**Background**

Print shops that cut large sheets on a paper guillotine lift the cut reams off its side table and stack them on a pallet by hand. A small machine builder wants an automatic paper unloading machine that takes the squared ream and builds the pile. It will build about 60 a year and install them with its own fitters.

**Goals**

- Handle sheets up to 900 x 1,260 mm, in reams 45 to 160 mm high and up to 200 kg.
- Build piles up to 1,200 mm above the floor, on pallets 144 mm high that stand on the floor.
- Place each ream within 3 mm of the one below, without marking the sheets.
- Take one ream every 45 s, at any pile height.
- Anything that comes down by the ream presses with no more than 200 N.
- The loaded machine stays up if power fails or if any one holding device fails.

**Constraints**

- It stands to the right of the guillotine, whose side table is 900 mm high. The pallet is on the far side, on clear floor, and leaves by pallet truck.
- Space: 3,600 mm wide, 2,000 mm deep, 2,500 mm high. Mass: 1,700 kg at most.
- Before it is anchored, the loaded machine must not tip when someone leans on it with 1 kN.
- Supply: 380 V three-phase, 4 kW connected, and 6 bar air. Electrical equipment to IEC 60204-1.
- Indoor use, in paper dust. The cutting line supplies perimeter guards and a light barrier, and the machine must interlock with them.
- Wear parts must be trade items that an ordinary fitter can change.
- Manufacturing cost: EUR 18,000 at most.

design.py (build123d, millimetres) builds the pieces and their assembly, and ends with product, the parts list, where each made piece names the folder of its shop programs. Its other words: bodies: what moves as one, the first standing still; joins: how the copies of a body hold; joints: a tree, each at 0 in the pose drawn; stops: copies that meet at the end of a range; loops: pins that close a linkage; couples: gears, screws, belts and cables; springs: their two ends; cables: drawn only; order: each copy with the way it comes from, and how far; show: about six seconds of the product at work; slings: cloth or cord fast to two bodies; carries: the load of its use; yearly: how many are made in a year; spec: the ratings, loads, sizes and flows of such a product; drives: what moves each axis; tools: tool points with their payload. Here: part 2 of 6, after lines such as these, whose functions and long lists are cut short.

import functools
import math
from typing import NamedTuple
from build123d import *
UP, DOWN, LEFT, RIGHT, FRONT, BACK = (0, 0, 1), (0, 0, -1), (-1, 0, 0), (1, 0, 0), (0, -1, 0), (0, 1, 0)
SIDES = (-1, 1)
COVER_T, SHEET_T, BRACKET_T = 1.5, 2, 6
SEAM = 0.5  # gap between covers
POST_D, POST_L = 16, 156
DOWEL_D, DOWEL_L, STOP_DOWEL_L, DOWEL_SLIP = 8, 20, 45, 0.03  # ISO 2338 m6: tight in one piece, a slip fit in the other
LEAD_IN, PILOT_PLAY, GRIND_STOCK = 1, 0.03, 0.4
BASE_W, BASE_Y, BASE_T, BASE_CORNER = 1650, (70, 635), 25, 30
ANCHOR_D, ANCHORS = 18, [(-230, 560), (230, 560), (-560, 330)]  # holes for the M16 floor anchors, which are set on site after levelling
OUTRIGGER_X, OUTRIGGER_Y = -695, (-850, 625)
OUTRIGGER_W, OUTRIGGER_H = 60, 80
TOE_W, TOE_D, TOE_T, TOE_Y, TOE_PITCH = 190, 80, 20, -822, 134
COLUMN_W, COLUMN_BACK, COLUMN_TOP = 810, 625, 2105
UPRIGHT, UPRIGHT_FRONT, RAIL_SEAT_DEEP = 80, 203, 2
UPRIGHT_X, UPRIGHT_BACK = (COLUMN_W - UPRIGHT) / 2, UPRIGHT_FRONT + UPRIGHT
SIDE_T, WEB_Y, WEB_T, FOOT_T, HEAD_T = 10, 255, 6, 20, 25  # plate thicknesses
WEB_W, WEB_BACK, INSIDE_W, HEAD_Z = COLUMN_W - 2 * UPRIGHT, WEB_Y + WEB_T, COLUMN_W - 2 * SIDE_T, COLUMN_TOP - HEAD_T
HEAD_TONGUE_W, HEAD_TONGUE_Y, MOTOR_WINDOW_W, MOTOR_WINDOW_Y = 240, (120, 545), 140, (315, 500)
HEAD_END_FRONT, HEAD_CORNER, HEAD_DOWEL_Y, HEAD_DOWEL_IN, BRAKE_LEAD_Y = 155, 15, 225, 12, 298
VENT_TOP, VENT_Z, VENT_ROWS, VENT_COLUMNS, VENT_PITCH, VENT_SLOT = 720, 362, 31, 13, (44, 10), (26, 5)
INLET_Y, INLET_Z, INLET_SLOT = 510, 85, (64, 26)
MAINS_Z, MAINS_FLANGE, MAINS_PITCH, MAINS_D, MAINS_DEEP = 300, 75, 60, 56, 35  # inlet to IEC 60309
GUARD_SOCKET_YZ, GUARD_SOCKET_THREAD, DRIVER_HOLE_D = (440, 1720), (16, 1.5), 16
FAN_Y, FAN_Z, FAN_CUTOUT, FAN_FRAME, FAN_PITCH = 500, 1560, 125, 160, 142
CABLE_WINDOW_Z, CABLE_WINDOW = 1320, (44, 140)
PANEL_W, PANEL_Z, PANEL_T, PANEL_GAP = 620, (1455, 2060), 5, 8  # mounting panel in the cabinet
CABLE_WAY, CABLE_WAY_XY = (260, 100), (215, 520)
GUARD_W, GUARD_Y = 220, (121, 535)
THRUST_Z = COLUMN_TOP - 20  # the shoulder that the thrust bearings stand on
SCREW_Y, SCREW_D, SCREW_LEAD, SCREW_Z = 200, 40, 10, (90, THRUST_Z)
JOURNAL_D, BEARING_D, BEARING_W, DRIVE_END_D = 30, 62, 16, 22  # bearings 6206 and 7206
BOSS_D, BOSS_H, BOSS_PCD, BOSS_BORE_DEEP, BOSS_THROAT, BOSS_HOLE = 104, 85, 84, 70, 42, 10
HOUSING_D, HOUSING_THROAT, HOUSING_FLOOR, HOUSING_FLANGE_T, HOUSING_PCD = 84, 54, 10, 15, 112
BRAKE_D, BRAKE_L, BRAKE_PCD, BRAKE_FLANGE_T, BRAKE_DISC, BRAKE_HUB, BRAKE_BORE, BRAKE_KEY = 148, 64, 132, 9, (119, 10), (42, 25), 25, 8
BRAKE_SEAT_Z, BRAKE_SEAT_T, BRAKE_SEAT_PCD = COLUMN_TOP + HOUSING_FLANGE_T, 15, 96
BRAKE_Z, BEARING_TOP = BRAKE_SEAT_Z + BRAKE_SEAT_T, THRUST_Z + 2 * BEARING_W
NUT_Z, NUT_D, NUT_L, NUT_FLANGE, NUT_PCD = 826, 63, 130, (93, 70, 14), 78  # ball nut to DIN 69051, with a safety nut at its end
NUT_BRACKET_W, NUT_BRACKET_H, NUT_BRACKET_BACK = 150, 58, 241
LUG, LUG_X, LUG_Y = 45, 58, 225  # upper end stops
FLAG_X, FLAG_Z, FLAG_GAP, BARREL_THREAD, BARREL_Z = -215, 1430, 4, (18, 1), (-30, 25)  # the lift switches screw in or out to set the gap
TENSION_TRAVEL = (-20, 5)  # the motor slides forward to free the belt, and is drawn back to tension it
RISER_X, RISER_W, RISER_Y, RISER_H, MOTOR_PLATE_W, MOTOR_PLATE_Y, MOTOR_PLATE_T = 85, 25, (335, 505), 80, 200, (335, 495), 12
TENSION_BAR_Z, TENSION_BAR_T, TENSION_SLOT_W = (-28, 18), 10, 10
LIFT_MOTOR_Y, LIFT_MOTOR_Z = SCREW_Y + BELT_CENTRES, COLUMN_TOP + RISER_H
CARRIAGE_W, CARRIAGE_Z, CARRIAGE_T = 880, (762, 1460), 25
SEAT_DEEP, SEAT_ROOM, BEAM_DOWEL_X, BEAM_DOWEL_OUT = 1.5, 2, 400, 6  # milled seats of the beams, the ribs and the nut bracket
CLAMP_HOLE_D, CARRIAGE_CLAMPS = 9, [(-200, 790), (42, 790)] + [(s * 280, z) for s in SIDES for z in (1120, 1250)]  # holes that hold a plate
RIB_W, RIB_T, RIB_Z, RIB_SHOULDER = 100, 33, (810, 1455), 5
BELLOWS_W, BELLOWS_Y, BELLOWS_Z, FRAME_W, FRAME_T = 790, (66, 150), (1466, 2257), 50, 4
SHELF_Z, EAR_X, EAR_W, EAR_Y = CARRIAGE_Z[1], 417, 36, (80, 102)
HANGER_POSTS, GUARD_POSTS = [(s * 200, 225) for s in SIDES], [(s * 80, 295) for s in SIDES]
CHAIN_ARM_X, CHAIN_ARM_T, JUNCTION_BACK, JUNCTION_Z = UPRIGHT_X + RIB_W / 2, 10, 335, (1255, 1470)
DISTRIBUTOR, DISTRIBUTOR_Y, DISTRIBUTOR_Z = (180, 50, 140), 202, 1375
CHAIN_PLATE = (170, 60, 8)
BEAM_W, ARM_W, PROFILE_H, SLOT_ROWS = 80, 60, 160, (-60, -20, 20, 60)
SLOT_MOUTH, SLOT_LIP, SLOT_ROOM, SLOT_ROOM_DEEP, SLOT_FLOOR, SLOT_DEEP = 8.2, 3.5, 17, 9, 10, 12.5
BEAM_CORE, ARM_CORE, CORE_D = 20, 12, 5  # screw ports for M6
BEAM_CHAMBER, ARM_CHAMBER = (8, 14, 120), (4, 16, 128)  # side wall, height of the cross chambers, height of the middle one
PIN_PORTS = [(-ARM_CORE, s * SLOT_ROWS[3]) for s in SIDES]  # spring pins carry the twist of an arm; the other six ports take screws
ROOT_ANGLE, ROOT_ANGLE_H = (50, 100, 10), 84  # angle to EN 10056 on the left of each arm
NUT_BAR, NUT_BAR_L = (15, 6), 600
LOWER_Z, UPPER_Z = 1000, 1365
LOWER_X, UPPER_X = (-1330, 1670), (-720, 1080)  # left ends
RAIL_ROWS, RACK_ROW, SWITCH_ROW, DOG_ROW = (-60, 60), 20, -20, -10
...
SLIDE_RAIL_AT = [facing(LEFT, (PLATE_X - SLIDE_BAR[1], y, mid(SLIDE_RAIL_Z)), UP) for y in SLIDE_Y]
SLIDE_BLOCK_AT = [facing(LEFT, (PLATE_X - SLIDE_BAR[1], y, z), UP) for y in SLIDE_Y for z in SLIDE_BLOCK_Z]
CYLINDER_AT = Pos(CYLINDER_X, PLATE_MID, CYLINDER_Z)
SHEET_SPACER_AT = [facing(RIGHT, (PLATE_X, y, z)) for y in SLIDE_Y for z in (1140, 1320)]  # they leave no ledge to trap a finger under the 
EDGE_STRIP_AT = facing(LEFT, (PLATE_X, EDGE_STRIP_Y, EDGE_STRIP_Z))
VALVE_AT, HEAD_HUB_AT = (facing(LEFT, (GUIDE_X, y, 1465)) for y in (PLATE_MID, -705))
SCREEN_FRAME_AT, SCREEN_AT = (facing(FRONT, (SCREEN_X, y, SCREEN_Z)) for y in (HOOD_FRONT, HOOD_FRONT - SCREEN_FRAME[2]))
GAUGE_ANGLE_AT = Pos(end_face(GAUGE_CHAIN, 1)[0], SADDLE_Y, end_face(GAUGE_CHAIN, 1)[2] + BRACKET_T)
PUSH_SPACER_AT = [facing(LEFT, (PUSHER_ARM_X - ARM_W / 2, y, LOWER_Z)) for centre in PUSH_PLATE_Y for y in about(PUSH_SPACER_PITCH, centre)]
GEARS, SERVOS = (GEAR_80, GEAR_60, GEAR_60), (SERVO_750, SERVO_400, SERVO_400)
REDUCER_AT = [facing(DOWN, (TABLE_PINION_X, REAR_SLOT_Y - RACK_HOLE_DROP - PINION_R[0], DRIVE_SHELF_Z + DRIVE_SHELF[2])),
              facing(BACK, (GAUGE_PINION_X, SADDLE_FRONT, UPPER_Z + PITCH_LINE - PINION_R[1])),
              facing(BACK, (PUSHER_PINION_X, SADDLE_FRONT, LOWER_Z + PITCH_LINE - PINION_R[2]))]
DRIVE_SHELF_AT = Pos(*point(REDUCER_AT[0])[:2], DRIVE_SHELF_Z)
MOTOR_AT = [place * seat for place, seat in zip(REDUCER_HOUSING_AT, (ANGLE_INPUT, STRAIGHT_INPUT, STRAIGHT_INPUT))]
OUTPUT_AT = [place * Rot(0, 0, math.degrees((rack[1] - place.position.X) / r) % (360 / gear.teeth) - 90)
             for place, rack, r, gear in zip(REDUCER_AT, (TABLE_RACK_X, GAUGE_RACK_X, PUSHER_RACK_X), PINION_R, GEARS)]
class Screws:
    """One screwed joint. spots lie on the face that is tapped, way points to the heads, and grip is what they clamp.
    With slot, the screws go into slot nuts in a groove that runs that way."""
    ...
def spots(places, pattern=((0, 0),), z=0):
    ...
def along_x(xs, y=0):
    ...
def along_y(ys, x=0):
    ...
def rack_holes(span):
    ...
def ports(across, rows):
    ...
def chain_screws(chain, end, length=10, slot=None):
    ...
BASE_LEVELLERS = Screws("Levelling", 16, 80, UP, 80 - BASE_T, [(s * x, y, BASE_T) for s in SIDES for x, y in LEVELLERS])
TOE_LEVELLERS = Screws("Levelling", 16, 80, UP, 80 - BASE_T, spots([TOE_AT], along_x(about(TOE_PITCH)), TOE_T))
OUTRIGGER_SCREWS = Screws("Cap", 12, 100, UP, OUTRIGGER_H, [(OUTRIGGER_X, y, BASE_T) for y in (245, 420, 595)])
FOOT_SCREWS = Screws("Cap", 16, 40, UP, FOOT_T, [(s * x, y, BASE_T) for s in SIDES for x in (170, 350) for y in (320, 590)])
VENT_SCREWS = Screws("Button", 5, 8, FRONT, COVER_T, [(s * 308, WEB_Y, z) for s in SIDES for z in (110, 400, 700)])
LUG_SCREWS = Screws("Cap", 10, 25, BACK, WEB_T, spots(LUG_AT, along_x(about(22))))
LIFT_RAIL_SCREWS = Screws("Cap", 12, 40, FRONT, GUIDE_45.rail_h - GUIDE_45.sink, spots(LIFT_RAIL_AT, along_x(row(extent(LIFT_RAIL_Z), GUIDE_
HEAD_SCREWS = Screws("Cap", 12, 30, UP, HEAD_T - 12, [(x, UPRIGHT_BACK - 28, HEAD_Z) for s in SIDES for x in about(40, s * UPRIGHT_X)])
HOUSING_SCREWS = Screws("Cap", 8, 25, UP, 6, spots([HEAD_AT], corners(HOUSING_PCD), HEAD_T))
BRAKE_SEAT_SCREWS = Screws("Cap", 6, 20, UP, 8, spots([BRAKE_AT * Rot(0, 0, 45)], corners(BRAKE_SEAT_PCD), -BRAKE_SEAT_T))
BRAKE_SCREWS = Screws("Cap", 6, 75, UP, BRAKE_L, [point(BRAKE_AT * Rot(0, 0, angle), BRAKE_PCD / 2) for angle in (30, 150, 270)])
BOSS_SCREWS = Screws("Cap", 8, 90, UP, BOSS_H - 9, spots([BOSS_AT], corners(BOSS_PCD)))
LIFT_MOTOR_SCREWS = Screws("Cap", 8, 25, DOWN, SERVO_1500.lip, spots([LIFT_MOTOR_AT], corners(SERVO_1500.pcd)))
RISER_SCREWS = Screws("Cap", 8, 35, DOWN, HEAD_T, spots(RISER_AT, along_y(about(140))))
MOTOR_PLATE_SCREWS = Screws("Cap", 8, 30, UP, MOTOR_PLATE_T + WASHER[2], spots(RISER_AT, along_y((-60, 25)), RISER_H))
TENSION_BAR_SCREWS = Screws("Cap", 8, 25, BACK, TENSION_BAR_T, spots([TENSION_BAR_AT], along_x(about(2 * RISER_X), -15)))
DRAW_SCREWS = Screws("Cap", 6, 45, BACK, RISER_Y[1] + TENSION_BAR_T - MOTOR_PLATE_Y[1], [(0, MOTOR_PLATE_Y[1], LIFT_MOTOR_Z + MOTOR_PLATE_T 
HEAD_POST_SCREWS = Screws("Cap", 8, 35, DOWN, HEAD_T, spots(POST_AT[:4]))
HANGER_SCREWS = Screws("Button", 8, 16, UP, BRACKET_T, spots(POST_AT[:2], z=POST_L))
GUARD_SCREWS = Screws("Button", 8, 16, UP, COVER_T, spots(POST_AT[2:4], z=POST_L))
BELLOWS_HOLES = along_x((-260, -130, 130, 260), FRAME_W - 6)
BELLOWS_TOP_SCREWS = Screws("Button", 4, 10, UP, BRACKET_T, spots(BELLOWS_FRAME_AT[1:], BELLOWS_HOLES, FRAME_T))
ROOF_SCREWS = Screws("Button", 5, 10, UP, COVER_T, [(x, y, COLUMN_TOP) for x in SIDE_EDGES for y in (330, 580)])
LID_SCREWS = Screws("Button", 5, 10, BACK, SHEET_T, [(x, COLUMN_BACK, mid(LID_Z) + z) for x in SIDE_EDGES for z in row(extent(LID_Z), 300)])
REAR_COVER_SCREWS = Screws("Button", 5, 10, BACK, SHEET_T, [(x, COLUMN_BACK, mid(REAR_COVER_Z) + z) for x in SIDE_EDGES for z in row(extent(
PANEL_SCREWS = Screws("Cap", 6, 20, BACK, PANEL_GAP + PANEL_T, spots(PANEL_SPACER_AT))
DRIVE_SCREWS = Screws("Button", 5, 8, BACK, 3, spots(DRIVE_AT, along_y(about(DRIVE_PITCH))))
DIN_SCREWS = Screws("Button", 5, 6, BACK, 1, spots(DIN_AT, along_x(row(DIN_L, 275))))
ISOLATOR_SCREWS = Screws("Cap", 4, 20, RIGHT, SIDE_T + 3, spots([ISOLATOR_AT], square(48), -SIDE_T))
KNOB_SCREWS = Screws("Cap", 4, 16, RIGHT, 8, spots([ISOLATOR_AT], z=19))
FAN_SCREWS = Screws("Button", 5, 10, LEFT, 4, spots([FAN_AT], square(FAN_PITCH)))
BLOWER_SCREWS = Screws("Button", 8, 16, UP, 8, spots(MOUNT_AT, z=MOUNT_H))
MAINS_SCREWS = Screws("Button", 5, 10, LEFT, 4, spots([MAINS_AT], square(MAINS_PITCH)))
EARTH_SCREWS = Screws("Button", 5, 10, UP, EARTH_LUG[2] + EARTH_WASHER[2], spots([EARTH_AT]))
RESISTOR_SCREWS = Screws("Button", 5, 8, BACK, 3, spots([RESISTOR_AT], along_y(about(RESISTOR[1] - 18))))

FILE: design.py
REGULATOR_SCREWS = Screws("Button", 5, 8, BACK, 3, spots([REGULATOR_AT, DUMP_VALVE_AT], along_x(about(70), 30)))

# Lift carriage and beams
LIFT_BLOCK_SCREWS = Screws("Cap", 10, 60, FRONT, RIB_T + 11, spots(LIFT_BLOCK_AT, square(GUIDE_45.holes), GUIDE_45.height))
RIB_SCREWS = Screws("Cap", 8, 30, FRONT, 14, spots(RIB_AT, along_y((-10, 110)), RIB_T))
NUT_BRACKET_SCREWS = Screws("Cap", 12, 30, FRONT, 11, [(x, RIB_SEAT_Y, z) for x, z in ports(42, about(28, NUT_Z + NUT_BRACKET_H / 2))])
BALL_NUT_SCREWS = Screws("Cap", 8, 30, DOWN, NUT_FLANGE[2], [point(BALL_NUT_AT * Rot(0, 0, turn + angle), NUT_PCD / 2) for turn in (0, 180) for angle in (-45, -15, 15, 45)])
FLAG_SCREWS = Screws("Cap", 8, 30, FRONT, 14, spots([FLAG_AT]))
CHAIN_ARM_SCREWS = Screws("Cap", 8, 20, RIGHT, CHAIN_ARM_T, [(CHAIN_ARM_X, RIB_SEAT_Y + RIB_T / 2, z) for z in (1150, 1290, 1440)])
JUNCTION_POST_SCREWS = Screws("Flat", 8, 20, LEFT, CHAIN_ARM_T, spots(POST_AT[4:]))
JUNCTION_COVER_SCREWS = Screws("Button", 8, 16, RIGHT, COVER_T, spots(POST_AT[4:], z=POST_L))
DISTRIBUTOR_EAR = 52  # between two rows of sockets
DISTRIBUTOR_SCREWS = Screws("Button", 5, 10, RIGHT, 3, spots([DISTRIBUTOR_AT], along_y(about(DISTRIBUTOR[1] + 20), DISTRIBUTOR_EAR)))
SHELF_SCREWS = Screws("Button", 5, 10, UP, SHEET_T, [(x, mid(EAR_Y), SHELF_Z) for s in SIDES for x in about(EAR_W / 2, s * EAR_X)])
BELLOWS_FOOT_SCREWS = Screws("Button", 4, 6, DOWN, SHEET_T, spots(BELLOWS_FRAME_AT[:1], BELLOWS_HOLES))
LOWER_BEAM_SCREWS, UPPER_BEAM_SCREWS = (Screws("Cap", 8, 35, BACK, CARRIAGE_T - SEAT_DEEP, [(s * x, BEAM_W, z + r) for r in rows for s in SIDES for x in xs], RIGHT)
                                        for z, rows, xs in ((LOWER_Z, SLOT_ROWS, (120, 260, 295)), (UPPER_Z, RAIL_ROWS, (120, 295))))  # reached through holes in the web
LOWER_RAIL_SCREWS, UPPER_RAIL_SCREWS = (Screws("Cap", 6, 25, FRONT, 13, spots(places, along_x(row(extent(span), GUIDE_25.pitch)))) for places, span in ((LOWER_RAIL_AT, LOWER_X), (UPPER_RAIL_AT, UPPER_X)))
TABLE_RACK_SCREWS = Screws("Cap", 6, 25, UP, 13, spots([TABLE_RACK_AT], rack_holes(TABLE_RACK_X)), RIGHT)
GAUGE_RACK_SCREWS = Screws("Cap", 6, 25, FRONT, 13, spots([GAUGE_RACK_AT], rack_holes(GAUGE_RACK_X)), RIGHT)
PUSHER_RACK_SCREWS = Screws("Cap", 6, 25, FRONT, 13, spots([PUSHER_RACK_AT], rack_holes(PUSHER_RACK_X)), RIGHT)
STOP_SCREWS = Screws("Cap", 6, 40, FRONT, 30, spots(STOP_AT, along_y((SWITCH_ROW, RACK_ROW))), RIGHT)
SWITCH_SCREWS = Screws("Cap", 5, 12, FRONT, 5, spots(SWITCH_AT, along_x(about(SWITCH_PITCH))), RIGHT)
LEFT_CAP_SCREWS = Screws("Button", 6, 20, LEFT, CAP_T, spots(BEAM_CAP_AT[::2], ports(BEAM_CORE, RAIL_ROWS), CAP_T))
RIGHT_CAP_SCREWS = Screws("Button", 6, 20, RIGHT, CAP_T, spots(BEAM_CAP_AT[1::2], ports(BEAM_CORE, RAIL_ROWS)))
NOSE_SCREWS = Screws("Cap", 10, 90, FRONT, CARRIAGE_FRONT - NOSE_BAR_Y[1], spots([NOSE_SPACER_AT], ports(31, about(48))))
WEAR_STRIP_SCREWS = Screws("Flat", 4, 12, UP, WEAR_STRIP_T - WEAR_ALLOWANCE, spots([WEAR_STRIP_AT], along_y(row(extent(WEAR_STRIP_Y), 240))))
TRAY_BRACKET_SCREWS = Screws("Cap", 6, 16, BACK, BRACKET_T, [(x, BEAM_W, LOWER_Z + SLOT_ROWS[3]) for centre in TRAY_BRACKET_X for x in about(20, centre)], RIGHT)
TRAY_SCREWS = Screws("Flat", 4, 8, UP, TRAY_T, [(x, y, TRAY_Z) for x in TRAY_BRACKET_X for y in (170, 220)])
TRAY_ANGLE_SCREWS = Screws("Button", 5, 8, DOWN, TRAY_T, spots([TRAY_ANGLE_AT], along_x(about(30), 24)))
BEAM_ANGLE_SCREWS = Screws("Cap", 6, 16, BACK, BRACKET_T, [(x, BEAM_W, LOWER_Z + SLOT_ROWS[0]) for x in about(extent(BEAM_ANGLE_X) - 160, mid(BEAM_ANGLE_X))], RIGHT)
HANGING_SCREWS = Screws("Cap", 6, 16, DOWN, BRACKET_T, spots([SENSOR_HANGER_AT, PILE_FINGER_AT], along_y((FRONT_SLOT_Y - HANGER_Y, REAR_SLOT_Y - HANGER_Y))), RIGHT)
PILE_EYE_SCREWS = Screws("Cap", 5, 12, FRONT, 5, spots(EYE_AT[:1], along_x(about(SWITCH_PITCH))))
LIFT_CHAIN_SCREWS, TABLE_CHAIN_SCREWS, PUSHER_CHAIN_SCREWS = ([chain_screws(chain, end) for end in range(2)] for chain in (LIFT_CHAIN, TABLE_CHAIN, PUSHER_CHAIN))
GAUGE_CHAIN_SCREWS = [chain_screws(GAUGE_CHAIN, 0, 12, RIGHT), chain_screws(GAUGE_CHAIN, 1)]

# Carriages and their drives
TABLE_BLOCK_SCREWS, GAUGE_BLOCK_SCREWS, PUSHER_BLOCK_SCREWS, SLIDE_BLOCK_SCREWS = (
    Screws("Cap", 6, 20, heading(places[0], z=1), 13, spots(places, square(GUIDE_25.holes), GUIDE_25.height)) for places in (TABLE_BLOCK_AT, GAUGE_BLOCK_AT, PUSHER_BLOCK_AT, SLIDE_BLOCK_AT))
TABLE_DOG_SCREWS, GAUGE_DOG_SCREWS, PUSHER_DOG_SCREWS = (Screws("Cap", 6, 25, FRONT, 13, spots(places, along_y(about(14)))) for places in (DOG_AT[:2], DOG_AT[2:4], DOG_AT[4:]))
REDUCER_SCREWS = [Screws("Cap", 6, 20, heading(place, z=-1), GEAR_FLANGE_T, spots([place], corners(gear.pcd))) for place, gear in zip(REDUCER_AT, GEARS)]
MOTOR_SCREWS = [Screws("Cap", servo.screw, 16, heading(place, z=-1), servo.lip, spots([place], corners(servo.pcd))) for place, servo in zip(MOTOR_AT, SERVOS)]

# Table
DECK_SCREWS = Screws("Cap", 10, 35, DOWN, 18, [(x, y, TABLE_Z) for heel in HEEL_X for x in about(HEEL_SCREW_PITCH, heel) for y in DECK_ROWS])  # one row in the fence, one in its heels
DUCT_SCREWS = Screws("Cap", 5, 16, BACK, 9, spots([DUCT_AT], ports(37, (-100, -10, 80)), DUCT_T))
DRIVE_SHELF_SCREWS = Screws("Cap", 6, 25, FRONT, 13, [(TABLE_PINION_X + x, SADDLE_Y, DRIVE_SHELF_Z + DRIVE_SHELF[2] / 2) for x in (-52, -18, 18, 52)])
NIP_GUARD_SCREWS = [Screws("Button", 4, 10, (s, 0, 0), SHEET_T, spots([DRIVE_SHELF_AT], along_y((-25, 5), s * DRIVE_SHELF[0] / 2), DRIVE_SHELF[2] / 2)) for s in SIDES]
FENCE_SHEET_SCREWS = Screws("Flat", 4, 12, FRONT, FENCE_SHEET_T, [(x, SADDLE_FRONT, 1135) for x in range(-1480, 0, 290)])
FRONT_BAR_SCREWS = Screws("Button", 5, 10, FRONT, SHEET_T, [(TABLE_MID[0] + x, TABLE_FRONT, CORE_MID) for x in row(TABLE_L, 280)] + [point(NOSE_RIB_AT[-1], 130, 7, TABLE_RIB_W)])
MARK_SCREWS = Screws("Cap", 6, 12, UP, TOP_T, [(TABLE_X[1] - EDGE_W / 2, TABLE_FRONT + EDGE_W / 2, TABLE_Z - TOP_T)])  # its head marks where the wedge begins
NOSE_EYE_SCREWS = Screws("Cap", 5, 12, RIGHT, 5, spots(EYE_AT[2:], along_x(about(SWITCH_PITCH))))
TABLE_ANGLE_SCREWS = Screws("Cap", 6, 16, UP, BRACKET_T, [(x, SADDLE_Y - SADDLE_T / 2, FENCE_STEP[1]) for x in (35, 55)])

# Gauge head and pusher
GAUGE_ROOT_SCREWS, PUSHER_ROOT_SCREWS = (Screws("Cap", 6, 35, BACK, 13, spots([place], [port for port in ports(ARM_CORE, SLOT_ROWS) if port not in PIN_PORTS])) for place in (GAUGE_ARM_AT, PUSHER_ARM_AT))
ANGLE_FOOT_SCREWS = [Screws("Cap", 8, 30, FRONT, ROOT_ANGLE[2], [point(at, ROOT_ANGLE[0] - 12, 0, z) for z in about(60)]) for at in ROOT_ANGLE_AT]
ANGLE_ARM_SCREWS = [Screws("Cap", 8, 20, LEFT, ROOT_ANGLE[2], [point(at, 0, y, r) for y in (40, 80) for r in SLOT_ROWS[1:3]], BACK) for at in ROOT_ANGLE_AT]
GAUGE_CAP_SCREWS, PUSHER_CAP_SCREWS = (Screws("Button", 6, 20, FRONT, CAP_T, spots([place], ports(ARM_CORE, RAIL_ROWS))) for place in ARM_CAP_AT)
STANDOFF_SCREWS = Screws("Cap", 8, 110, RIGHT, 99, spots(STANDOFF_AT, along_y(about(80))), BACK)
SLIDE_RAIL_SCREWS = Screws("Cap", 6, 25, LEFT, 13, spots(SLIDE_RAIL_AT, along_x(row(extent(SLIDE_RAIL_Z), GUIDE_25.pitch))))
CYLINDER_FOOT_SCREWS = Screws("Cap", 6, 25, LEFT, 13, [(GUIDE_FACE, y, CYLINDER_Z - CYLINDER_FOOT[2] / 2) for y in about(62, PLATE_MID)])
CYLINDER_SCREWS = Screws("Cap", 6, 25, DOWN, 13, spots([CYLINDER_AT], square(CYLINDER_PITCH)))
VALVE_SCREWS = Screws("Cap", 4, 30, LEFT, 22, spots([VALVE_AT], along_x(about(40))) + spots([HEAD_HUB_AT], along_x(about(80))))
GAUGE_PLATE_SCREWS = Screws("Flat", 6, 25, RIGHT, PLATE_T, [(PLATE_X, y, z) for y in SLIDE_Y for z in (950, 1012)])
ROD_LUG_SCREWS = Screws("Flat", 6, 25, RIGHT, PLATE_T, [(PLATE_X, y, 995) for y in about(26, PLATE_MID)])
GAUGE_SHEET_SCREWS = Screws("Button", 5, 20, RIGHT, PANEL_GAP + SHEET_T, spots(SHEET_SPACER_AT))
EDGE_STRIP_SCREWS = Screws("Cap", 4, 30, LEFT, EDGE_STRIP[2], spots([EDGE_STRIP_AT], along_y(about(140))))
BULKHEAD_SCREWS = Screws("Cap", 6, 30, RIGHT, BULKHEAD_LEG, [(GAUGE_ARM_SIDE, y, UPPER_Z + r) for y in BULKHEAD_Y for r in SLOT_ROWS[2:]], BACK)
HOOD_ROWS, BOX_ROWS = [y + 5.5 for y in BULKHEAD_Y], [HOOD_SEAM - 5.5]
HOOD_TOP_SCREWS, BOX_TOP_SCREWS = (Screws("Button", 4, 10, UP, COVER_T, [(x, y, HOOD_TOP - COVER_T) for y in ys for x in about(160, mid(HOOD_X))]) for ys in (HOOD_ROWS, BOX_ROWS))
HOOD_SIDE_SCREWS, BOX_SIDE_SCREWS = (Screws("Button", 4, 10, LEFT, COVER_T, [(HOOD_X[0], y, z) for y in ys for z in (1625, 1715)]) for ys in (HOOD_ROWS, BOX_ROWS))
SCREEN_SCREWS = Screws("Button", 4, 10, BACK, COVER_T + SCREEN_FRAME[2], spots([SCREEN_AT], ports(90, about(140))))
GAUGE_ANGLE_SCREWS = Screws("Cap", 6, 16, BACK, BRACKET_T, [(x, SADDLE_Y, GAUGE_Z[1] - 15) for x in about(30, GAUGE_ANGLE_AT.position.X)])
PUSH_PLATE_SCREWS = Screws("Flat", 6, 60, LEFT, PUSH_SPACER[2] + PUSH_PLATE[2], spots(PUSH_SPACER_AT, along_y(RAIL_ROWS)), BACK)
EYE_BRACKET_SCREWS = Screws("Cap", 6, 16, LEFT, BRACKET_T, [(PUSHER_ARM_X - ARM_W / 2, y, LOWER_Z + SLOT_ROWS[0]) for y in about(SWITCH_PITCH, mid(PUSH_PLATE_Y))], BACK)
REAM_EYE_SCREWS = Screws("Cap", 5, 12, LEFT, 5, spots(EYE_AT[1:2], along_x(about(SWITCH_PITCH))))
APRON_SCREWS = Screws("Cap", 6, 16, DOWN, BRACKET_T, [(x, SADDLE_Y - SADDLE_T / 2, PUSHER_Z[0]) for x in (1550, 1575)])
TOW_SCREWS = Screws("Cap", 6, 12, DOWN, BRACKET_T, [(x, TOW_Y - 38, APRON_Z) for x in about(26, mid(APRON_TONGUE))])


# ---------------------------------------------------------------- features
THREADS, _cut_threads = {}, []
BOTTOM = (Align.CENTER, Align.CENTER, Align.MIN)
DRILL_POINT = 0.3  # height of a 118 degree point, in diameters


def piece(make):
    """Builds a piece once, and keeps the list of its threads."""
    @functools.cache
    @functools.wraps(make)
    def built():
        first = len(_cut_threads)
        part = make()
        THREADS[make.__name__] = _cut_threads[first:]
        return part
    return built


def area(x, y, mode=Mode.ADD):
    """A rectangle between two x and two y."""
    with Locations((mid(x), mid(y))):
        Rectangle(extent(x), extent(y), mode=mode)

def block(x, y, z, mode=Mode.ADD):
    """A box between two x, two y and two z."""
    with Locations((mid(x), mid(y), mid(z))):
        Box(extent(x), extent(y), extent(z), mode=mode)


def rod(d, z, *places, mode=Mode.ADD):
    """A cylinder between two z, at each place."""
    with Locations(*(places or [(0, 0)])), Locations((0, 0, mid(z))):
        Cylinder(d / 2, extent(z), mode=mode)


def bore(d, z, *places):
    rod(d, z, *places, mode=Mode.SUBTRACT)


def turned(*outline):
    """A solid of revolution about z through (diameter, z) corners."""
    return Solid.revolve(Face(Wire.make_polygon([(d / 2, 0, z) for d, z in outline])), 360, Axis.Z)


def own(at, x, y, z):
    """A point of the machine, in the flat of the piece that lies at that place."""
    return point(at.inverse(), x, y, z)[:2]


def thread(d, place, length, pitch=None, male=False):
    """Lists a thread that runs from a place down its z."""
    _cut_threads.append({"male": male, "d": d, "pitch": pitch or PITCH[d], "from": point(place), "to": point(place, z=-length)})


def tapped(d, places, depth, pitch=None, blind=False):
    """Tapped holes down from each place; a blind one is drilled three pitches deeper."""
    pitch = pitch or PITCH[d]
    core, floor = d - pitch, -depth - 3 * pitch
    end = [(core, -depth), (core, floor), (0, floor - DRILL_POINT * core)] if blind else [(0, -depth)]
    with Locations(*places):
        add(turned((0, 0), (d, 0), (d, -depth), *end), mode=Mode.SUBTRACT)
    for place in places:
        thread(d, place, depth, pitch)


def pin_holes(d, places, depth, blind=False):
    """Plain holes with a lead-in, down from each place."""
    with Locations(*places):
        add(turned((0, 0), (d + LEAD_IN, 0), (d, -LEAD_IN / 2), (d, -depth), (0, -depth - DRILL_POINT * d * blind)), mode=Mode.SUBTRACT)


def meeting(body, at, screws, reach):
    """Those screws of a joint that meet this piece, in its own coordinates."""
    box = body.part.bounding_box()
    places = [at.inverse() * spot for spot in screws.spots]
    return [place for place in places if all(min(a, b) <= high + 0.01 and max(a, b) >= low - 0.01 for a, b, low, high in zip(point(place), point(place, z=reach), box.min, box.max))]


def tap_for(body, at, *joints, through=None):
    """The tapped holes of screwed joints: blind, or through a wall of that thickness."""
    for screws in joints:
        depth = through or math.ceil(screws.length - screws.grip + 2 * PITCH[screws.d])
        tapped(screws.d, meeting(body, at, screws, -1), depth, blind=not through)


def drill_for(body, at, *joints):
    """The clearance holes of screwed joints, counterbored or countersunk where a head lies below the face."""
    for screws in joints:
        hole, seat, cone = CLEARANCE[screws.d], screws.grip, FLAT_HEAD * screws.d
        head = {"Flat": [(hole, seat - (cone - hole) / 2), (cone, seat), (0, seat)],
                "Cap": [(hole, seat), (COUNTERBORE[screws.d], seat), (COUNTERBORE[screws.d], seat + screws.d + 3), (0, seat + screws.d + 3)]}
        with Locations(*meeting(body, at, screws, seat)):
            add(turned((0, 0), (hole, 0), *head.get(screws.kind, [(hole, seat), (0, seat)])), mode=Mode.SUBTRACT)


def fold(start, end, t, angle, leg, wing=0, flat=Location(), radius=None):
    """Bends a flange on the left of an edge of a flat, up for a positive angle. The leg is wider than the bend by wing at each end.
    Gives the flange's own flat: x along the bend, y up the leg."""
    run, radius = Vector(end) - Vector(start), radius or t
    edge = flat * Pos(start) * Rot(0, 0, math.degrees(math.atan2(run.Y, run.X)))
    centre = t + radius if angle > 0 else -radius
    section = Face(Wire.make_polygon([(0, 0, 0), (run.length, 0, 0), (run.length, 0, t), (0, 0, t)]))
    add(edge * Solid.revolve(section, abs(angle), Axis((0, 0, centre), (math.copysign(1, angle), 0, 0))))
    flange = edge * Pos(0, 0, centre) * Rot(angle, 0, 0) * Pos(0, 0, -centre)
    with Locations(flange):
        block((-wing, run.length + wing), (0, leg), (0, t))
    return flange


def angle_bracket(width, reach, drop, radius=BRACKET_T):
    """A bent angle with its outer corner on the x axis: one leg reaches along y under z = 0, the other drops behind y = 0."""
    bend = radius + BRACKET_T
    block(about(width), (bend, reach), (-BRACKET_T, 0))
    return fold((width / 2, bend), (-width / 2, bend), BRACKET_T, -90, drop - bend, flat=Pos(0, 0, -BRACKET_T), radius=radius)


def tube_section(w, h):
    with BuildSketch() as section:
        RectangleRounded(w, h, TUBE_R)
        RectangleRounded(w - 2 * TUBE_WALL, h - 2 * TUBE_WALL, TUBE_R - TUBE_WALL, mode=Mode.SUBTRACT)
    return section.sketch


def tube_cap(w, h):
    """An end plate, set in from the tube's outside to leave room for the weld."""
    with BuildPart() as cap:
        with BuildSketch():
            RectangleRounded(w - TUBE_WALL, h - TUBE_WALL, TUBE_WALL)
        extrude(amount=SHEET_T)
    return cap.part


# ---------------------------------------------------------------- base and column
@piece
def make_base_plate():
    with BuildPart() as base:
        with BuildSketch() as plan:
            Rectangle(BASE_W, extent(BASE_Y))
            chamfer(plan.vertices(), BASE_CORNER)
        extrude(amount=BASE_T)
        bore(ANCHOR_D, (0, BASE_T), *[own(BASE_AT, x, y, 0) for x, y in ANCHORS])
        tap_for(base, BASE_AT, BASE_LEVELLERS, OUTRIGGER_SCREWS, FOOT_SCREWS, BOSS_SCREWS, through=BASE_T)
    return base.part


@piece
def make_outrigger():
    with BuildPart() as bar:
        Box(OUTRIGGER_W, OUTRIGGER_H, extent(OUTRIGGER_Y), align=BOTTOM)
        drill_for(bar, OUTRIGGER_AT, OUTRIGGER_SCREWS)
    return bar.part


@piece
def make_outrigger_foot():
    with BuildPart() as foot:
        Box(TOE_W, TOE_D, TOE_T, align=BOTTOM)
        fillet(foot.edges().filter_by(Axis.Z), 6)
        tap_for(foot, TOE_AT, TOE_LEVELLERS, through=TOE_T)
    return foot.part


@piece
def make_upright():
    with BuildPart() as upright:
        with BuildSketch():
            area(about(UPRIGHT), (0, UPRIGHT))
            area(about(RAIL_SEAT_W), (0, RAIL_SEAT_DEEP), Mode.SUBTRACT)  # seat of the size 45 rail
        extrude(amount=HEAD_Z - BASE_T)
        pin_holes(DOWEL_D, [UPRIGHT_AT[0].inverse() * HEAD_DOWELS[0]], HEAD_DOWEL_IN + 3, blind=True)
        tap_for(upright, UPRIGHT_AT[0], LIFT_RAIL_SCREWS, HEAD_SCREWS)
    return upright.part


@piece
def make_column_web():
    with BuildPart() as web:
        with BuildSketch():
            area(about(WEB_W), (0, HEAD_Z - BASE_T - 1))  # the head plate rests on the uprights alone
            with Locations((0, VENT_Z - BASE_T)):  # the blower breathes through this window
                RectangleRounded(VENT_COLUMNS * VENT_PITCH[0], (VENT_ROWS + 1) * VENT_PITCH[1], 10, mode=Mode.SUBTRACT)
        extrude(amount=WEB_T)
        bore(DRIVER_HOLE_D, (0, WEB_T), *[own(WEB_AT, *spot.position) for spot in LOWER_BEAM_SCREWS.spots + UPPER_BEAM_SCREWS.spots])
        tapped(BARREL_THREAD[0], [WEB_AT.inverse() * place for place in LIFT_SWITCH_AT], WEB_T, BARREL_THREAD[1])
        drill_for(web, WEB_AT, LUG_SCREWS)
        tap_for(web, WEB_AT, VENT_SCREWS, PANEL_SCREWS, REGULATOR_SCREWS, RESISTOR_SCREWS, through=WEB_T)
    return web.part


@piece
def make_left_side_plate():
    with BuildPart() as side:
        with BuildSketch():
            area((0, COLUMN_BACK - UPRIGHT_BACK), (0, COLUMN_TOP - BASE_T))
            with Locations(own(LEFT_SIDE_AT, *FAN_AT.position)):
                RectangleRounded(FAN_CUTOUT, FAN_CUTOUT, 5, mode=Mode.SUBTRACT)
        extrude(amount=SIDE_T)
        bore(MAINS_D + 2, (0, SIDE_T), own(LEFT_SIDE_AT, *MAINS_AT.position))
        tapped(GUARD_SOCKET_THREAD[0], [LEFT_SIDE_AT.inverse() * GUARD_SOCKET_AT], SIDE_T, GUARD_SOCKET_THREAD[1])
        tap_for(side, LEFT_SIDE_AT, FAN_SCREWS, MAINS_SCREWS, through=SIDE_T)
        tap_for(side, LEFT_SIDE_AT, ROOF_SCREWS, LID_SCREWS, REAR_COVER_SCREWS)
    return side.part


@piece
def make_right_side_plate():
    with BuildPart() as side:
        with BuildSketch():
            area((0, COLUMN_BACK - UPRIGHT_BACK), (0, COLUMN_TOP - BASE_T))
            with Locations(own(RIGHT_SIDE_AT, 0, INLET_Y, INLET_Z)):  # the air line comes in here
                SlotOverall(*INLET_SLOT, rotation=90, mode=Mode.SUBTRACT)
            with Locations(own(RIGHT_SIDE_AT, *WINDOW_AT.position)):
                RectangleRounded(*CABLE_WINDOW, 10, mode=Mode.SUBTRACT)
        extrude(amount=SIDE_T)
        bore(12, (0, SIDE_T), own(RIGHT_SIDE_AT, *ISOLATOR_AT.position))
        drill_for(side, RIGHT_SIDE_AT, ISOLATOR_SCREWS)
        tap_for(side, RIGHT_SIDE_AT, ROOF_SCREWS, LID_SCREWS, REAR_COVER_SCREWS)
    return side.part


def column_plan():
    """The inside of the column, from the back of the web."""
    area(about(WEB_W), (0, UPRIGHT_BACK - WEB_BACK))
    area(about(INSIDE_W), (UPRIGHT_BACK - WEB_BACK, COLUMN_BACK - WEB_BACK))


@piece
def make_column_foot():
    with BuildPart() as foot:
        with BuildSketch():
            column_plan()
        extrude(amount=FOOT_T)
        bore(ANCHOR_D, (0, FOOT_T), *[own(FOOT_AT, x, y, 0) for x, y in ANCHORS[:2]])
        drill_for(foot, FOOT_AT, FOOT_SCREWS)
        tap_for(foot, FOOT_AT, EARTH_SCREWS)
        tapped(8, [FOOT_AT.inverse() * place for place in MOUNT_AT], FOOT_T)
    return foot.part


@piece
def make_cabinet_floor():
    with BuildPart() as floor:
        with BuildSketch():
            column_plan()
            with Locations(own(CABINET_FLOOR_AT, *CABLE_WAY_AT.position)):  # cable way
                RectangleRounded(*CABLE_WAY, 10, mode=Mode.SUBTRACT)
        extrude(amount=WEB_T)
    return floor.part


@piece
def make_stop_lug():
    with BuildPart() as lug:
        Box(LUG, LUG, LUG, align=BOTTOM)
        tap_for(lug, LUG_AT[0], LUG_SCREWS)
    return lug.part


@piece
def make_perforated_panel():
    slot = SlotOverall(*VENT_SLOT).wire()
    slots = [place * slot for stagger in range(2) for place in GridLocations(VENT_PITCH[0], 2 * VENT_PITCH[1], VENT_COLUMNS - stagger, (VENT_ROWS + 1) // 2 - stagger)]
    with BuildSketch() as blank:
        area(about(WEB_W - 12), (BASE_T + 2 - VENT_Z, VENT_TOP - VENT_Z))
        with Locations(*[own(VENT_PANEL_AT, *spot.position) for spot in VENT_SCREWS.spots]):
            Circle(CLEARANCE[VENT_SCREWS.d] / 2, mode=Mode.SUBTRACT)
    with BuildPart() as panel:
        extrude(Face(blank.face().outer_wire(), blank.face().inner_wires() + slots), COVER_T, UP, clean=False)
    return panel.part


@piece
def make_head_plate():
    with BuildPart() as head:  # its span is centred on the screw, so that the lift's weight does not twist the bearings' seat
        with BuildSketch() as plan:
            area(about(COLUMN_W), (HEAD_END_FRONT - SCREW_Y, UPRIGHT_BACK - SCREW_Y))
            area(about(WEB_W), (HEAD_TONGUE_Y[0] - SCREW_Y, UPRIGHT_BACK - SCREW_Y))
            area(about(HEAD_TONGUE_W), [y - SCREW_Y for y in HEAD_TONGUE_Y])
            notches = ports(WEB_W / 2, [HEAD_END_FRONT - SCREW_Y]) + ports(HEAD_TONGUE_W / 2, [UPRIGHT_BACK - SCREW_Y])
            fillet([plan.vertices().sort_by_distance(notch)[0] for notch in notches], HEAD_CORNER)
            with Locations((0, mid(MOTOR_WINDOW_Y) - SCREW_Y)):
                RectangleRounded(MOTOR_WINDOW_W, extent(MOTOR_WINDOW_Y), 5, mode=Mode.SUBTRACT)
        extrude(amount=HEAD_T)
        pilot_bore(HOUSING_D, HEAD_T, (0, 0))
        pin_holes(DOWEL_D + DOWEL_SLIP, [HEAD_AT.inverse() * place * Pos(0, 0, HEAD_T) for place in HEAD_DOWELS], HEAD_T)
        bore(SWITCH_LEAD_D + 4, (0, HEAD_T), own(HEAD_AT, *LEAD_GROMMET_AT.position))
        drill_for(head, HEAD_AT, HEAD_SCREWS, HEAD_POST_SCREWS, RISER_SCREWS)
        tap_for(head, HEAD_AT, HOUSING_SCREWS, through=HEAD_T)
    return head.part


@piece
def make_motor_riser():
    with BuildPart() as riser:
        Box(RISER_W, extent(RISER_Y), RISER_H, align=BOTTOM)
        tap_for(riser, RISER_AT[0], RISER_SCREWS, MOTOR_PLATE_SCREWS, TENSION_BAR_SCREWS)
    return riser.part


@piece
def make_motor_plate():
    with BuildPart() as plate:
        with BuildSketch():
            area(about(MOTOR_PLATE_W), [y - LIFT_MOTOR_Y for y in MOTOR_PLATE_Y])
            Circle((SERVO_1500.pilot + SEAM) / 2, mode=Mode.SUBTRACT)
            with Locations(*[own(LIFT_MOTOR_AT, *spot.position) for spot in MOTOR_PLATE_SCREWS.spots]), Locations((0, -mid(TENSION_TRAVEL))):
                SlotCenterToCenter(extent(TENSION_TRAVEL), TENSION_SLOT_W, rotation=90, mode=Mode.SUBTRACT)
        extrude(amount=MOTOR_PLATE_T)
        tap_for(plate, LIFT_MOTOR_AT, LIFT_MOTOR_SCREWS, through=MOTOR_PLATE_T)
        tap_for(plate, LIFT_MOTOR_AT, DRAW_SCREWS, through=MOTOR_PLATE_Y[1] - LIFT_MOTOR_Y - SERVO_1500.pilot / 2)
    return plate.part


@piece
def make_tension_bar():
    with BuildPart() as bar:
        block(about(2 * RISER_X + RISER_W), TENSION_BAR_Z, (0, TENSION_BAR_T))
        drill_for(bar, TENSION_BAR_AT, TENSION_BAR_SCREWS, DRAW_SCREWS)
    return bar.part


def collar(d, z):
    """The (diameter, z) corners of an outside diameter with both edges chamfered."""
    return [(d - 2 * LEAD_IN, z[0]), (d, z[0] + LEAD_IN), (d, z[1] - LEAD_IN), (d - 2 * LEAD_IN, z[1])]


def spigot(bore_d, length):
    """The corners of a pilot that begins at z = 0."""
    d = bore_d - PILOT_PLAY
    return [(d - 2 * LEAD_IN, 0), (d, LEAD_IN), (d, length)]


HOUSING_NECK = HOUSING_FLOOR + COLUMN_TOP - THRUST_Z
HOUSING_H, BRAKE_SEAT_NECK = HOUSING_NECK + HOUSING_FLANGE_T, BRAKE_SEAT_Z - BEARING_TOP
BOSS_SECTION = [(BEARING_D + 2 * LEAD_IN, 0), *collar(BOSS_D, (0, BOSS_H)), (BOSS_THROAT, BOSS_H), (BOSS_THROAT, BOSS_BORE_DEEP), (BEARING_D, BOSS_BORE_DEEP), (BEARING_D, LEAD_IN)]
HOUSING_SECTION = [(HOUSING_THROAT, 0), *spigot(HOUSING_D, HOUSING_NECK), *collar(BRAKE_D, (HOUSING_NECK, HOUSING_H)),
                   (BEARING_D + 2 * LEAD_IN, HOUSING_H), (BEARING_D, HOUSING_H - LEAD_IN), (BEARING_D, HOUSING_FLOOR), (HOUSING_THROAT, HOUSING_FLOOR)]
BRAKE_SEAT_SECTION = [(HOUSING_THROAT, 0), *spigot(BEARING_D, BRAKE_SEAT_NECK), *collar(BRAKE_D, (BRAKE_SEAT_NECK, BRAKE_Z - BEARING_TOP)), (HOUSING_THROAT, BRAKE_Z - BEARING_TOP)]


@piece
def make_screw_boss():
    with BuildPart() as boss:  # the 6206 floats in its bore; wide holes let the screw centre the boss before it is tightened
        add(turned(*BOSS_SECTION))
        drill_for(boss, BOSS_AT, BOSS_SCREWS)
        bore(BOSS_HOLE, (0, BOSS_H), *corners(BOSS_PCD))
    return boss.part


@piece
def make_bearing_housing():
    with BuildPart() as housing:  # it hangs in the head plate by its flange; two 7206 stand on its shoulder and carry the whole lift
        add(turned(*HOUSING_SECTION))
        drill_for(housing, HOUSING_AT, HOUSING_SCREWS)
        tap_for(housing, HOUSING_AT, BRAKE_SEAT_SCREWS, through=HOUSING_FLANGE_T)
    return housing.part


@piece
def make_brake_seat():
    with BuildPart() as seat:  # its spigot holds down the bearings' outer rings
        add(turned(*BRAKE_SEAT_SECTION))
        drill_for(seat, BRAKE_SEAT_AT, BRAKE_SEAT_SCREWS)
        tap_for(seat, BRAKE_SEAT_AT, BRAKE_SCREWS, through=BRAKE_SEAT_T)
    return seat.part


@piece
def make_post():
    with BuildPart() as post:
        rod(POST_D, (0, POST_L))
        tap_for(post, POST_AT[2], HEAD_POST_SCREWS, GUARD_SCREWS)
    return post.part


def pan_edges(w, h):
    """The edges of a flat, each with the outside on its left: +y, +x, -y, -x."""
    ring = [(-w / 2, h / 2), (w / 2, h / 2), (w / 2, -h / 2), (-w / 2, -h / 2)]
    return list(zip(ring, ring[1:] + ring[:1]))


def relieved(start, end, relief=1):
    """An edge shortened at both ends, so that two bends do not meet in a corner."""
    step = (Vector(end) - Vector(start)).normalized() * relief
    return Vector(start) + step, Vector(end) - step


@piece
def make_belt_guard():
    w, d = GUARD_W - 4 * COVER_T, extent(GUARD_Y) - 4 * COVER_T
    with BuildPart() as guard:
        Box(w, d, COVER_T, align=BOTTOM)
        for edge in pan_edges(w, d):
            fold(*relieved(*edge), COVER_T, -90, POST_L - COVER_T - 2)
        drill_for(guard, GUARD_AT, GUARD_SCREWS)
    return guard.part


@piece
def make_cabinet_roof():
    w, depth = COLUMN_W + 6, COLUMN_BACK + 5 - UPRIGHT_BACK
    with BuildPart() as roof:
        with BuildSketch():
            area(about(w), (0, depth))
            area(about(GUARD_W + 4), (0, GUARD_Y[1] + 2 - UPRIGHT_BACK), Mode.SUBTRACT)
        extrude(amount=COVER_T)
        fold((w / 2, depth), (w / 2, 0), COVER_T, -90, 12)
        fold((-w / 2, 0), (-w / 2, depth), COVER_T, -90, 12)
        drill_for(roof, ROOF_AT, ROOF_SCREWS)
    return roof.part


@piece
def make_cabinet_lid():
    with BuildPart() as lid:
        with BuildSketch():
            RectangleRounded(COLUMN_W + 4, extent(LID_Z), 3)
            with Locations((-220, 240)), GridLocations(70, 14, 3, 8):  # warm air leaves here
                SlotOverall(60, 4, mode=Mode.SUBTRACT)
        extrude(amount=SHEET_T)
        drill_for(lid, LID_AT, LID_SCREWS)
    return lid.part


@piece
def make_rear_cover():
    with BuildPart() as cover:
        with BuildSketch():
            RectangleRounded(COLUMN_W + 4, extent(REAR_COVER_Z), 3)
        extrude(amount=SHEET_T)
        drill_for(cover, REAR_COVER_AT, REAR_COVER_SCREWS)
    return cover.part


@piece
def make_mounting_panel():
    with BuildPart() as panel:
        with BuildSketch():
            RectangleRounded(PANEL_W, extent(PANEL_Z), 5)
        extrude(amount=PANEL_T)
        bore(BARREL_THREAD[0] + 6, (0, PANEL_T), own(PANEL_AT, *LIFT_SWITCH_AT[1].position))
        drill_for(panel, PANEL_AT, PANEL_SCREWS)
        tap_for(panel, PANEL_AT, DRIVE_SCREWS, DIN_SCREWS, through=PANEL_T)
    return panel.part


def bellows_plan(inset, width):
    """A band round the front and sides of the bellows, from its front edge."""
    depth = extent(BELLOWS_Y)
    area(about(BELLOWS_W - 2 * inset), (inset, depth))
    area(about(BELLOWS_W - 2 * (inset + width)), (inset + width, depth), Mode.SUBTRACT)


@piece
def make_bellows_hanger():
    with BuildPart() as hanger:
        with BuildSketch():
            bellows_plan(0, FRAME_W)
            for x, y in HANGER_POSTS:
                area(about(60, x), (0, y + 15 - BELLOWS_Y[0]))
        extrude(amount=BRACKET_T)
        drill_for(hanger, HANGER_AT, HANGER_SCREWS, BELLOWS_TOP_SCREWS)
    return hanger.part


# ---------------------------------------------------------------- lift carriage and beams
def carriage_seats():
    """The x, y and z of the grooves in the carriage's front and back. The right rib and the top of the nut bracket bear on a wall; the left rib floats."""
    across, tall, front, back = about(CARRIAGE_W), (0, extent(CARRIAGE_Z)), (CARRIAGE_T - SEAT_DEEP, CARRIAGE_T), (0, SEAT_DEEP)
    nut = NUT_Z - CARRIAGE_Z[0]
    return ([(across, about(PROFILE_H + 2 * SEAT_ROOM, z - CARRIAGE_Z[0]), front) for z in (LOWER_Z, UPPER_Z)],
            [(about(RIB_W + 2 * SEAT_ROOM, -UPRIGHT_X), tall, back), (about(RIB_W + SEAT_ROOM, UPRIGHT_X - SEAT_ROOM / 2), tall, back),
             (across, (nut - SEAT_ROOM, nut + NUT_BRACKET_H), back)])


@piece
def make_lift_carriage():
    beam_seats, rear_seats = carriage_seats()
    with BuildPart() as plate:
        block(about(CARRIAGE_W), (0, extent(CARRIAGE_Z)), (0, CARRIAGE_T))
        for seat in beam_seats + rear_seats:
            block(*seat, Mode.SUBTRACT)
        bore(CLAMP_HOLE_D, (0, CARRIAGE_T), *[own(CARRIAGE_AT, x, 0, z) for x, z in CARRIAGE_CLAMPS])
        pin_holes(DOWEL_D, [CARRIAGE_AT.inverse() * place for place in BEAM_DOWELS], CARRIAGE_T)
        drill_for(plate, CARRIAGE_AT, LIFT_BLOCK_SCREWS, RIB_SCREWS, NUT_BRACKET_SCREWS, FLAG_SCREWS, LOWER_BEAM_SCREWS, UPPER_BEAM_SCREWS)
        tap_for(plate, CARRIAGE_AT, NOSE_SCREWS, through=CARRIAGE_T)
        tap_for(plate, CARRIAGE_AT, SHELF_SCREWS)
    return plate.part


@piece
def make_carriage_rib():
    with BuildPart() as rib:
        Box(RIB_W, extent(RIB_Z), RIB_T, align=BOTTOM)
        block((GUIDE_45.block_w / 2, RIB_W / 2), about(extent(RIB_Z)), (-RIB_SHOULDER, 0))  # datum edge for two size 45 blocks
        drill_for(rib, RIB_AT[1], LIFT_BLOCK_SCREWS)
        tap_for(rib, RIB_AT[1], RIB_SCREWS, CHAIN_ARM_SCREWS)
    return rib.part


@piece
def make_nut_bracket():
    with BuildPart() as bracket:
        block(about(NUT_BRACKET_W), (RIB_SEAT_Y - SCREW_Y, NUT_BRACKET_BACK - SCREW_Y), (0, NUT_BRACKET_H))
        pilot_bore(NUT_D, NUT_BRACKET_H, facing(DOWN, (0, 0, NUT_BRACKET_H)))
        tapped(BUFFER_STUD[0], [BALL_NUT_AT.inverse() * place for place in BUFFER_AT[6:]], BUFFER_STUD[1] + 2, blind=True)
        tap_for(bracket, BALL_NUT_AT, BALL_NUT_SCREWS, NUT_BRACKET_SCREWS)
    return bracket.part


@piece
def make_switch_flag():
    with BuildPart() as flag:
        rod(POST_D, (0, WEB_Y - BARREL_Z[1] - FLAG_GAP - CARRIAGE_BACK))
        tap_for(flag, FLAG_AT, FLAG_SCREWS)
    return flag.part


@piece
def make_bellows_shelf():
    with BuildPart() as shelf:
        with BuildSketch():
            bellows_plan(0, FRAME_W)
            area(about(2 * EAR_X + EAR_W), [y - BELLOWS_Y[0] for y in EAR_Y])  # its ears are screwed down beside the bellows
        extrude(amount=SHEET_T)
        drill_for(shelf, SHELF_AT, SHELF_SCREWS, BELLOWS_FOOT_SCREWS)
    return shelf.part


@piece
def make_chain_arm():
    with BuildPart() as arm:
        with BuildSketch():
            area((0, JUNCTION_BACK - CARRIAGE_BACK), (0, extent(JUNCTION_Z)))
            area((0, 60), (CHAIN_PLATE_AT[1].position.Z - 45 - JUNCTION_Z[0], 0))
        extrude(amount=CHAIN_ARM_T)
        drill_for(arm, CHAIN_ARM_AT, CHAIN_ARM_SCREWS, JUNCTION_POST_SCREWS)
        tap_for(arm, CHAIN_ARM_AT, DISTRIBUTOR_SCREWS, through=CHAIN_ARM_T)
    return arm.part


@piece
def make_chain_plate():
    length, width, t = CHAIN_PLATE
    with BuildPart() as plate:
        block((0, length), about(width), (0, t))
        for place, screws in zip(CHAIN_PLATE_AT, LIFT_CHAIN_SCREWS):
            tap_for(plate, place, screws, through=t)
    return plate.part

@piece
def make_junction_cover():
    w, h, leg = JUNCTION_BACK - CARRIAGE_BACK - 2 * COVER_T, extent(JUNCTION_Z) - 2 * COVER_T, POST_L - COVER_T - SEAM
    with BuildPart() as cover:
        block((-15, w), (0, h), (0, COVER_T))
        fold((40, h), (w - 1, h), COVER_T, -90, leg)
        fold((w, h - 1), (w, 0), COVER_T, -90, leg)
        drill_for(cover, JUNCTION_COVER_AT, JUNCTION_COVER_SCREWS)
    return cover.part


def tee_slot(size=1.0):
    """The groove of the profiles, down from y = 0."""
    half = [(SLOT_MOUTH / 2, 0), (SLOT_MOUTH / 2, -SLOT_LIP), (SLOT_ROOM / 2, -SLOT_LIP), (SLOT_ROOM / 2, -SLOT_ROOM_DEEP), (SLOT_FLOOR / 2, -SLOT_DEEP)]
    Polygon(*[(-x * size, y * size) for x, y in half], *[(x * size, y * size) for x, y in half[::-1]], align=None, mode=Mode.SUBTRACT)


def profile_section(width, core, chamber, edge_slots, edge_size):
    """A hollow aluminium profile: four grooves on each side, two on each edge, and eight screw ports."""
    wall, cross_h, middle_h = chamber
    with BuildSketch() as section:
        RectangleRounded(width, PROFILE_H, 3)
        RectangleRounded(2 * core - 14, middle_h, 2, mode=Mode.SUBTRACT)  # chambers
        with GridLocations(0, 40, 1, 3):
            RectangleRounded(width - 2 * wall, cross_h, 2, mode=Mode.SUBTRACT)
        with Locations(*[Pos(s * width / 2, r) * Rot(0, 0, -90 * s) for s in SIDES for r in SLOT_ROWS]):
            tee_slot()
        with Locations(*[Pos(x, s * PROFILE_H / 2) * Rot(0, 0, 90 - 90 * s) for s in SIDES for x in about(edge_slots)]):
            tee_slot(edge_size)
        with Locations(*ports(core, SLOT_ROWS)):
            Circle(CORE_D / 2, mode=Mode.SUBTRACT)
    return section.sketch


def beam_section():
    return profile_section(BEAM_W, BEAM_CORE, BEAM_CHAMBER, REAR_SLOT_Y - FRONT_SLOT_Y, 1)


def arm_section():
    return profile_section(ARM_W, ARM_CORE, ARM_CHAMBER, 26, 0.6)


def beam(span, at, switches, stops):
    with BuildPart() as bar:
        extrude(beam_section(), extent(span))
        tap_for(bar, at, LEFT_CAP_SCREWS, RIGHT_CAP_SCREWS, through=18)
        bore(SWITCH_LEAD_D, (-BEAM_W / 2, 0), *[at.inverse() * place for place in switches])
        bore(BEAM_OUTLET_D, (-BEAM_W / 2, 0), at.inverse() * facing(BACK, (BEAM_OUTLET_X, BEAM_W, at.position.Z)))
        pin_holes(DOWEL_D + DOWEL_SLIP, [at.inverse() * place for place in stops], BEAM_CHAMBER[0])
    return bar.part


@piece
def make_lower_beam():
    return beam(LOWER_X, LOWER_BEAM_AT, LOWER_SWITCH_AT, LOWER_STOP_AT)


@piece
def make_upper_beam():
    return beam(UPPER_X, UPPER_BEAM_AT, UPPER_SWITCH_AT, UPPER_STOP_AT)


@piece
def make_nut_bar():
    with BuildPart() as bar:  # a row of these lies in the groove behind each rail
        block(about(NUT_BAR_L - 20), about(NUT_BAR[0]), (-SLOT_LIP - NUT_BAR[1], -SLOT_LIP))
        tapped(GUIDE_25.screw, [Pos(x, 0, -SLOT_LIP) for x in row(NUT_BAR_L, GUIDE_25.pitch)], NUT_BAR[1])
    return bar.part


@piece
def make_beam_cap():
    with BuildPart() as cap:  # it reaches over the rails' ends, so that no block can run off
        block((-BEAM_W / 2 - GUIDE_25.rail_h, BEAM_W / 2), about(PROFILE_H), (0, CAP_T))
        fillet(cap.edges().filter_by(Axis.Z), 3)
        drill_for(cap, BEAM_CAP_AT[1], RIGHT_CAP_SCREWS)
    return cap.part


@piece
def make_stop_block():
    with BuildPart() as stop:  # a dowel leads the blow into the beam
        Box(*STOP, align=BOTTOM)
        pin_holes(DOWEL_D, [Pos(0, 0, STOP[2])], STOP[2])
        tapped(BUFFER_STUD[0], [STOP_AT[0].inverse() * BUFFER_AT[0]], STOP[0])
        drill_for(stop, STOP_AT[0], STOP_SCREWS)
    return stop.part


@piece
def make_dog():
    with BuildPart() as dog:
        Box(*DOG, align=BOTTOM)
        tap_for(dog, DOG_AT[0], TABLE_DOG_SCREWS)
    return dog.part


@piece
def make_nose_bar():
    with BuildPart() as tube:
        extrude(tube_section(*NOSE_BAR), extent(NOSE_BAR_Y))
        tap_for(tube, NOSE_BAR_AT, WEAR_STRIP_SCREWS, through=TUBE_WALL)
    return tube.part


@piece
def make_nose_bar_cap():
    return tube_cap(*NOSE_BAR)


@piece
def make_nose_bar_flange():
    with BuildPart() as flange:
        Box(*NOSE_FLANGE, align=BOTTOM)
        fillet(flange.edges().filter_by(Axis.Z), 5)
        drill_for(flange, NOSE_FLANGE_AT, NOSE_SCREWS)
    return flange.part


@piece
def make_nose_bar_spacer():
    with BuildPart() as spacer:
        block(about(NOSE_FLANGE[0]), (-NOSE_FLANGE[1] / 2, NOSE_SPACER_TOP - NOSE_FLANGE_Z), (0, CARRIAGE_FRONT - NOSE_BAR_Y[1] - NOSE_FLANGE[2]))
        drill_for(spacer, NOSE_SPACER_AT, NOSE_SCREWS)
    return spacer.part


@piece
def make_wear_strip():
    head_r = FLAT_HEAD * WEAR_STRIP_SCREWS.d / 2
    with BuildPart() as strip:
        Box(NOSE_BAR[0], extent(WEAR_STRIP_Y), WEAR_STRIP_T, align=BOTTOM)
        drill_for(strip, WEAR_STRIP_AT, WEAR_STRIP_SCREWS)
        with Locations(*[WEAR_STRIP_AT.inverse() * seat for seat in WEAR_STRIP_SCREWS.seats]):  # the heads lie below the face
            Cone(head_r, head_r + WEAR_ALLOWANCE, WEAR_ALLOWANCE, align=BOTTOM, mode=Mode.SUBTRACT)
    return strip.part


@piece
def make_chain_tray():
    length, width, ear = extent(TRAY_X), extent(TRAY_Y), 100
    with BuildPart() as tray:
        with BuildSketch():
            area((0, length), (0, width))
            area((0, ear), (0, width + 25))  # seat of the chain's fixed end
        extrude(amount=TRAY_T)
        fold((ear + 4, width), (length, width), TRAY_T, 90, TRAY_LIP)
        drill_for(tray, TRAY_AT, TRAY_SCREWS, TRAY_ANGLE_SCREWS)
    return tray.part


@piece
def make_tray_bracket():
    with BuildPart() as bracket:
        angle_bracket(width=40, reach=200, drop=55)
        drill_for(bracket, TRAY_BRACKET_AT[0], TRAY_BRACKET_SCREWS)
        tap_for(bracket, TRAY_BRACKET_AT[0], TRAY_SCREWS, through=BRACKET_T)
    return bracket.part


@piece
def make_tray_angle():
    with BuildPart() as bracket:
        angle_bracket(width=50, reach=36, drop=130)
        tap_for(bracket, TRAY_ANGLE_AT, TRAY_ANGLE_SCREWS, TABLE_CHAIN_SCREWS[0], through=BRACKET_T)
    return bracket.part


@piece
def make_beam_angle():
    with BuildPart() as bracket:
        angle_bracket(width=extent(BEAM_ANGLE_X), reach=68, drop=48)
        drill_for(bracket, BEAM_ANGLE_AT, BEAM_ANGLE_SCREWS)
        tap_for(bracket, BEAM_ANGLE_AT, PUSHER_CHAIN_SCREWS[0], through=BRACKET_T)
    return bracket.part


@piece
def make_sensor_hanger():
    with BuildPart() as hanger:
        angle_bracket(HANGER_W, HANGER_REACH, HANGER_DROP, HANGER_BEND)
        bore(SWITCH_LEAD_D, (-BRACKET_T, 0), SENSOR_HANGER_AT.inverse() * EYE_AT[0])
        drill_for(hanger, SENSOR_HANGER_AT, HANGING_SCREWS)
        tap_for(hanger, SENSOR_HANGER_AT, PILE_EYE_SCREWS, through=BRACKET_T)
    return hanger.part


@piece
def make_pile_finger():
    with BuildPart() as finger:
        with Locations(angle_bracket(FINGER_W, HANGER_REACH, FINGER_DROP, HANGER_BEND)):
            block((FINGER_W, FINGER_W + 18), (18, 30), (0, BRACKET_T))  # tab
        drill_for(finger, PILE_FINGER_AT, HANGING_SCREWS)
    return finger.part
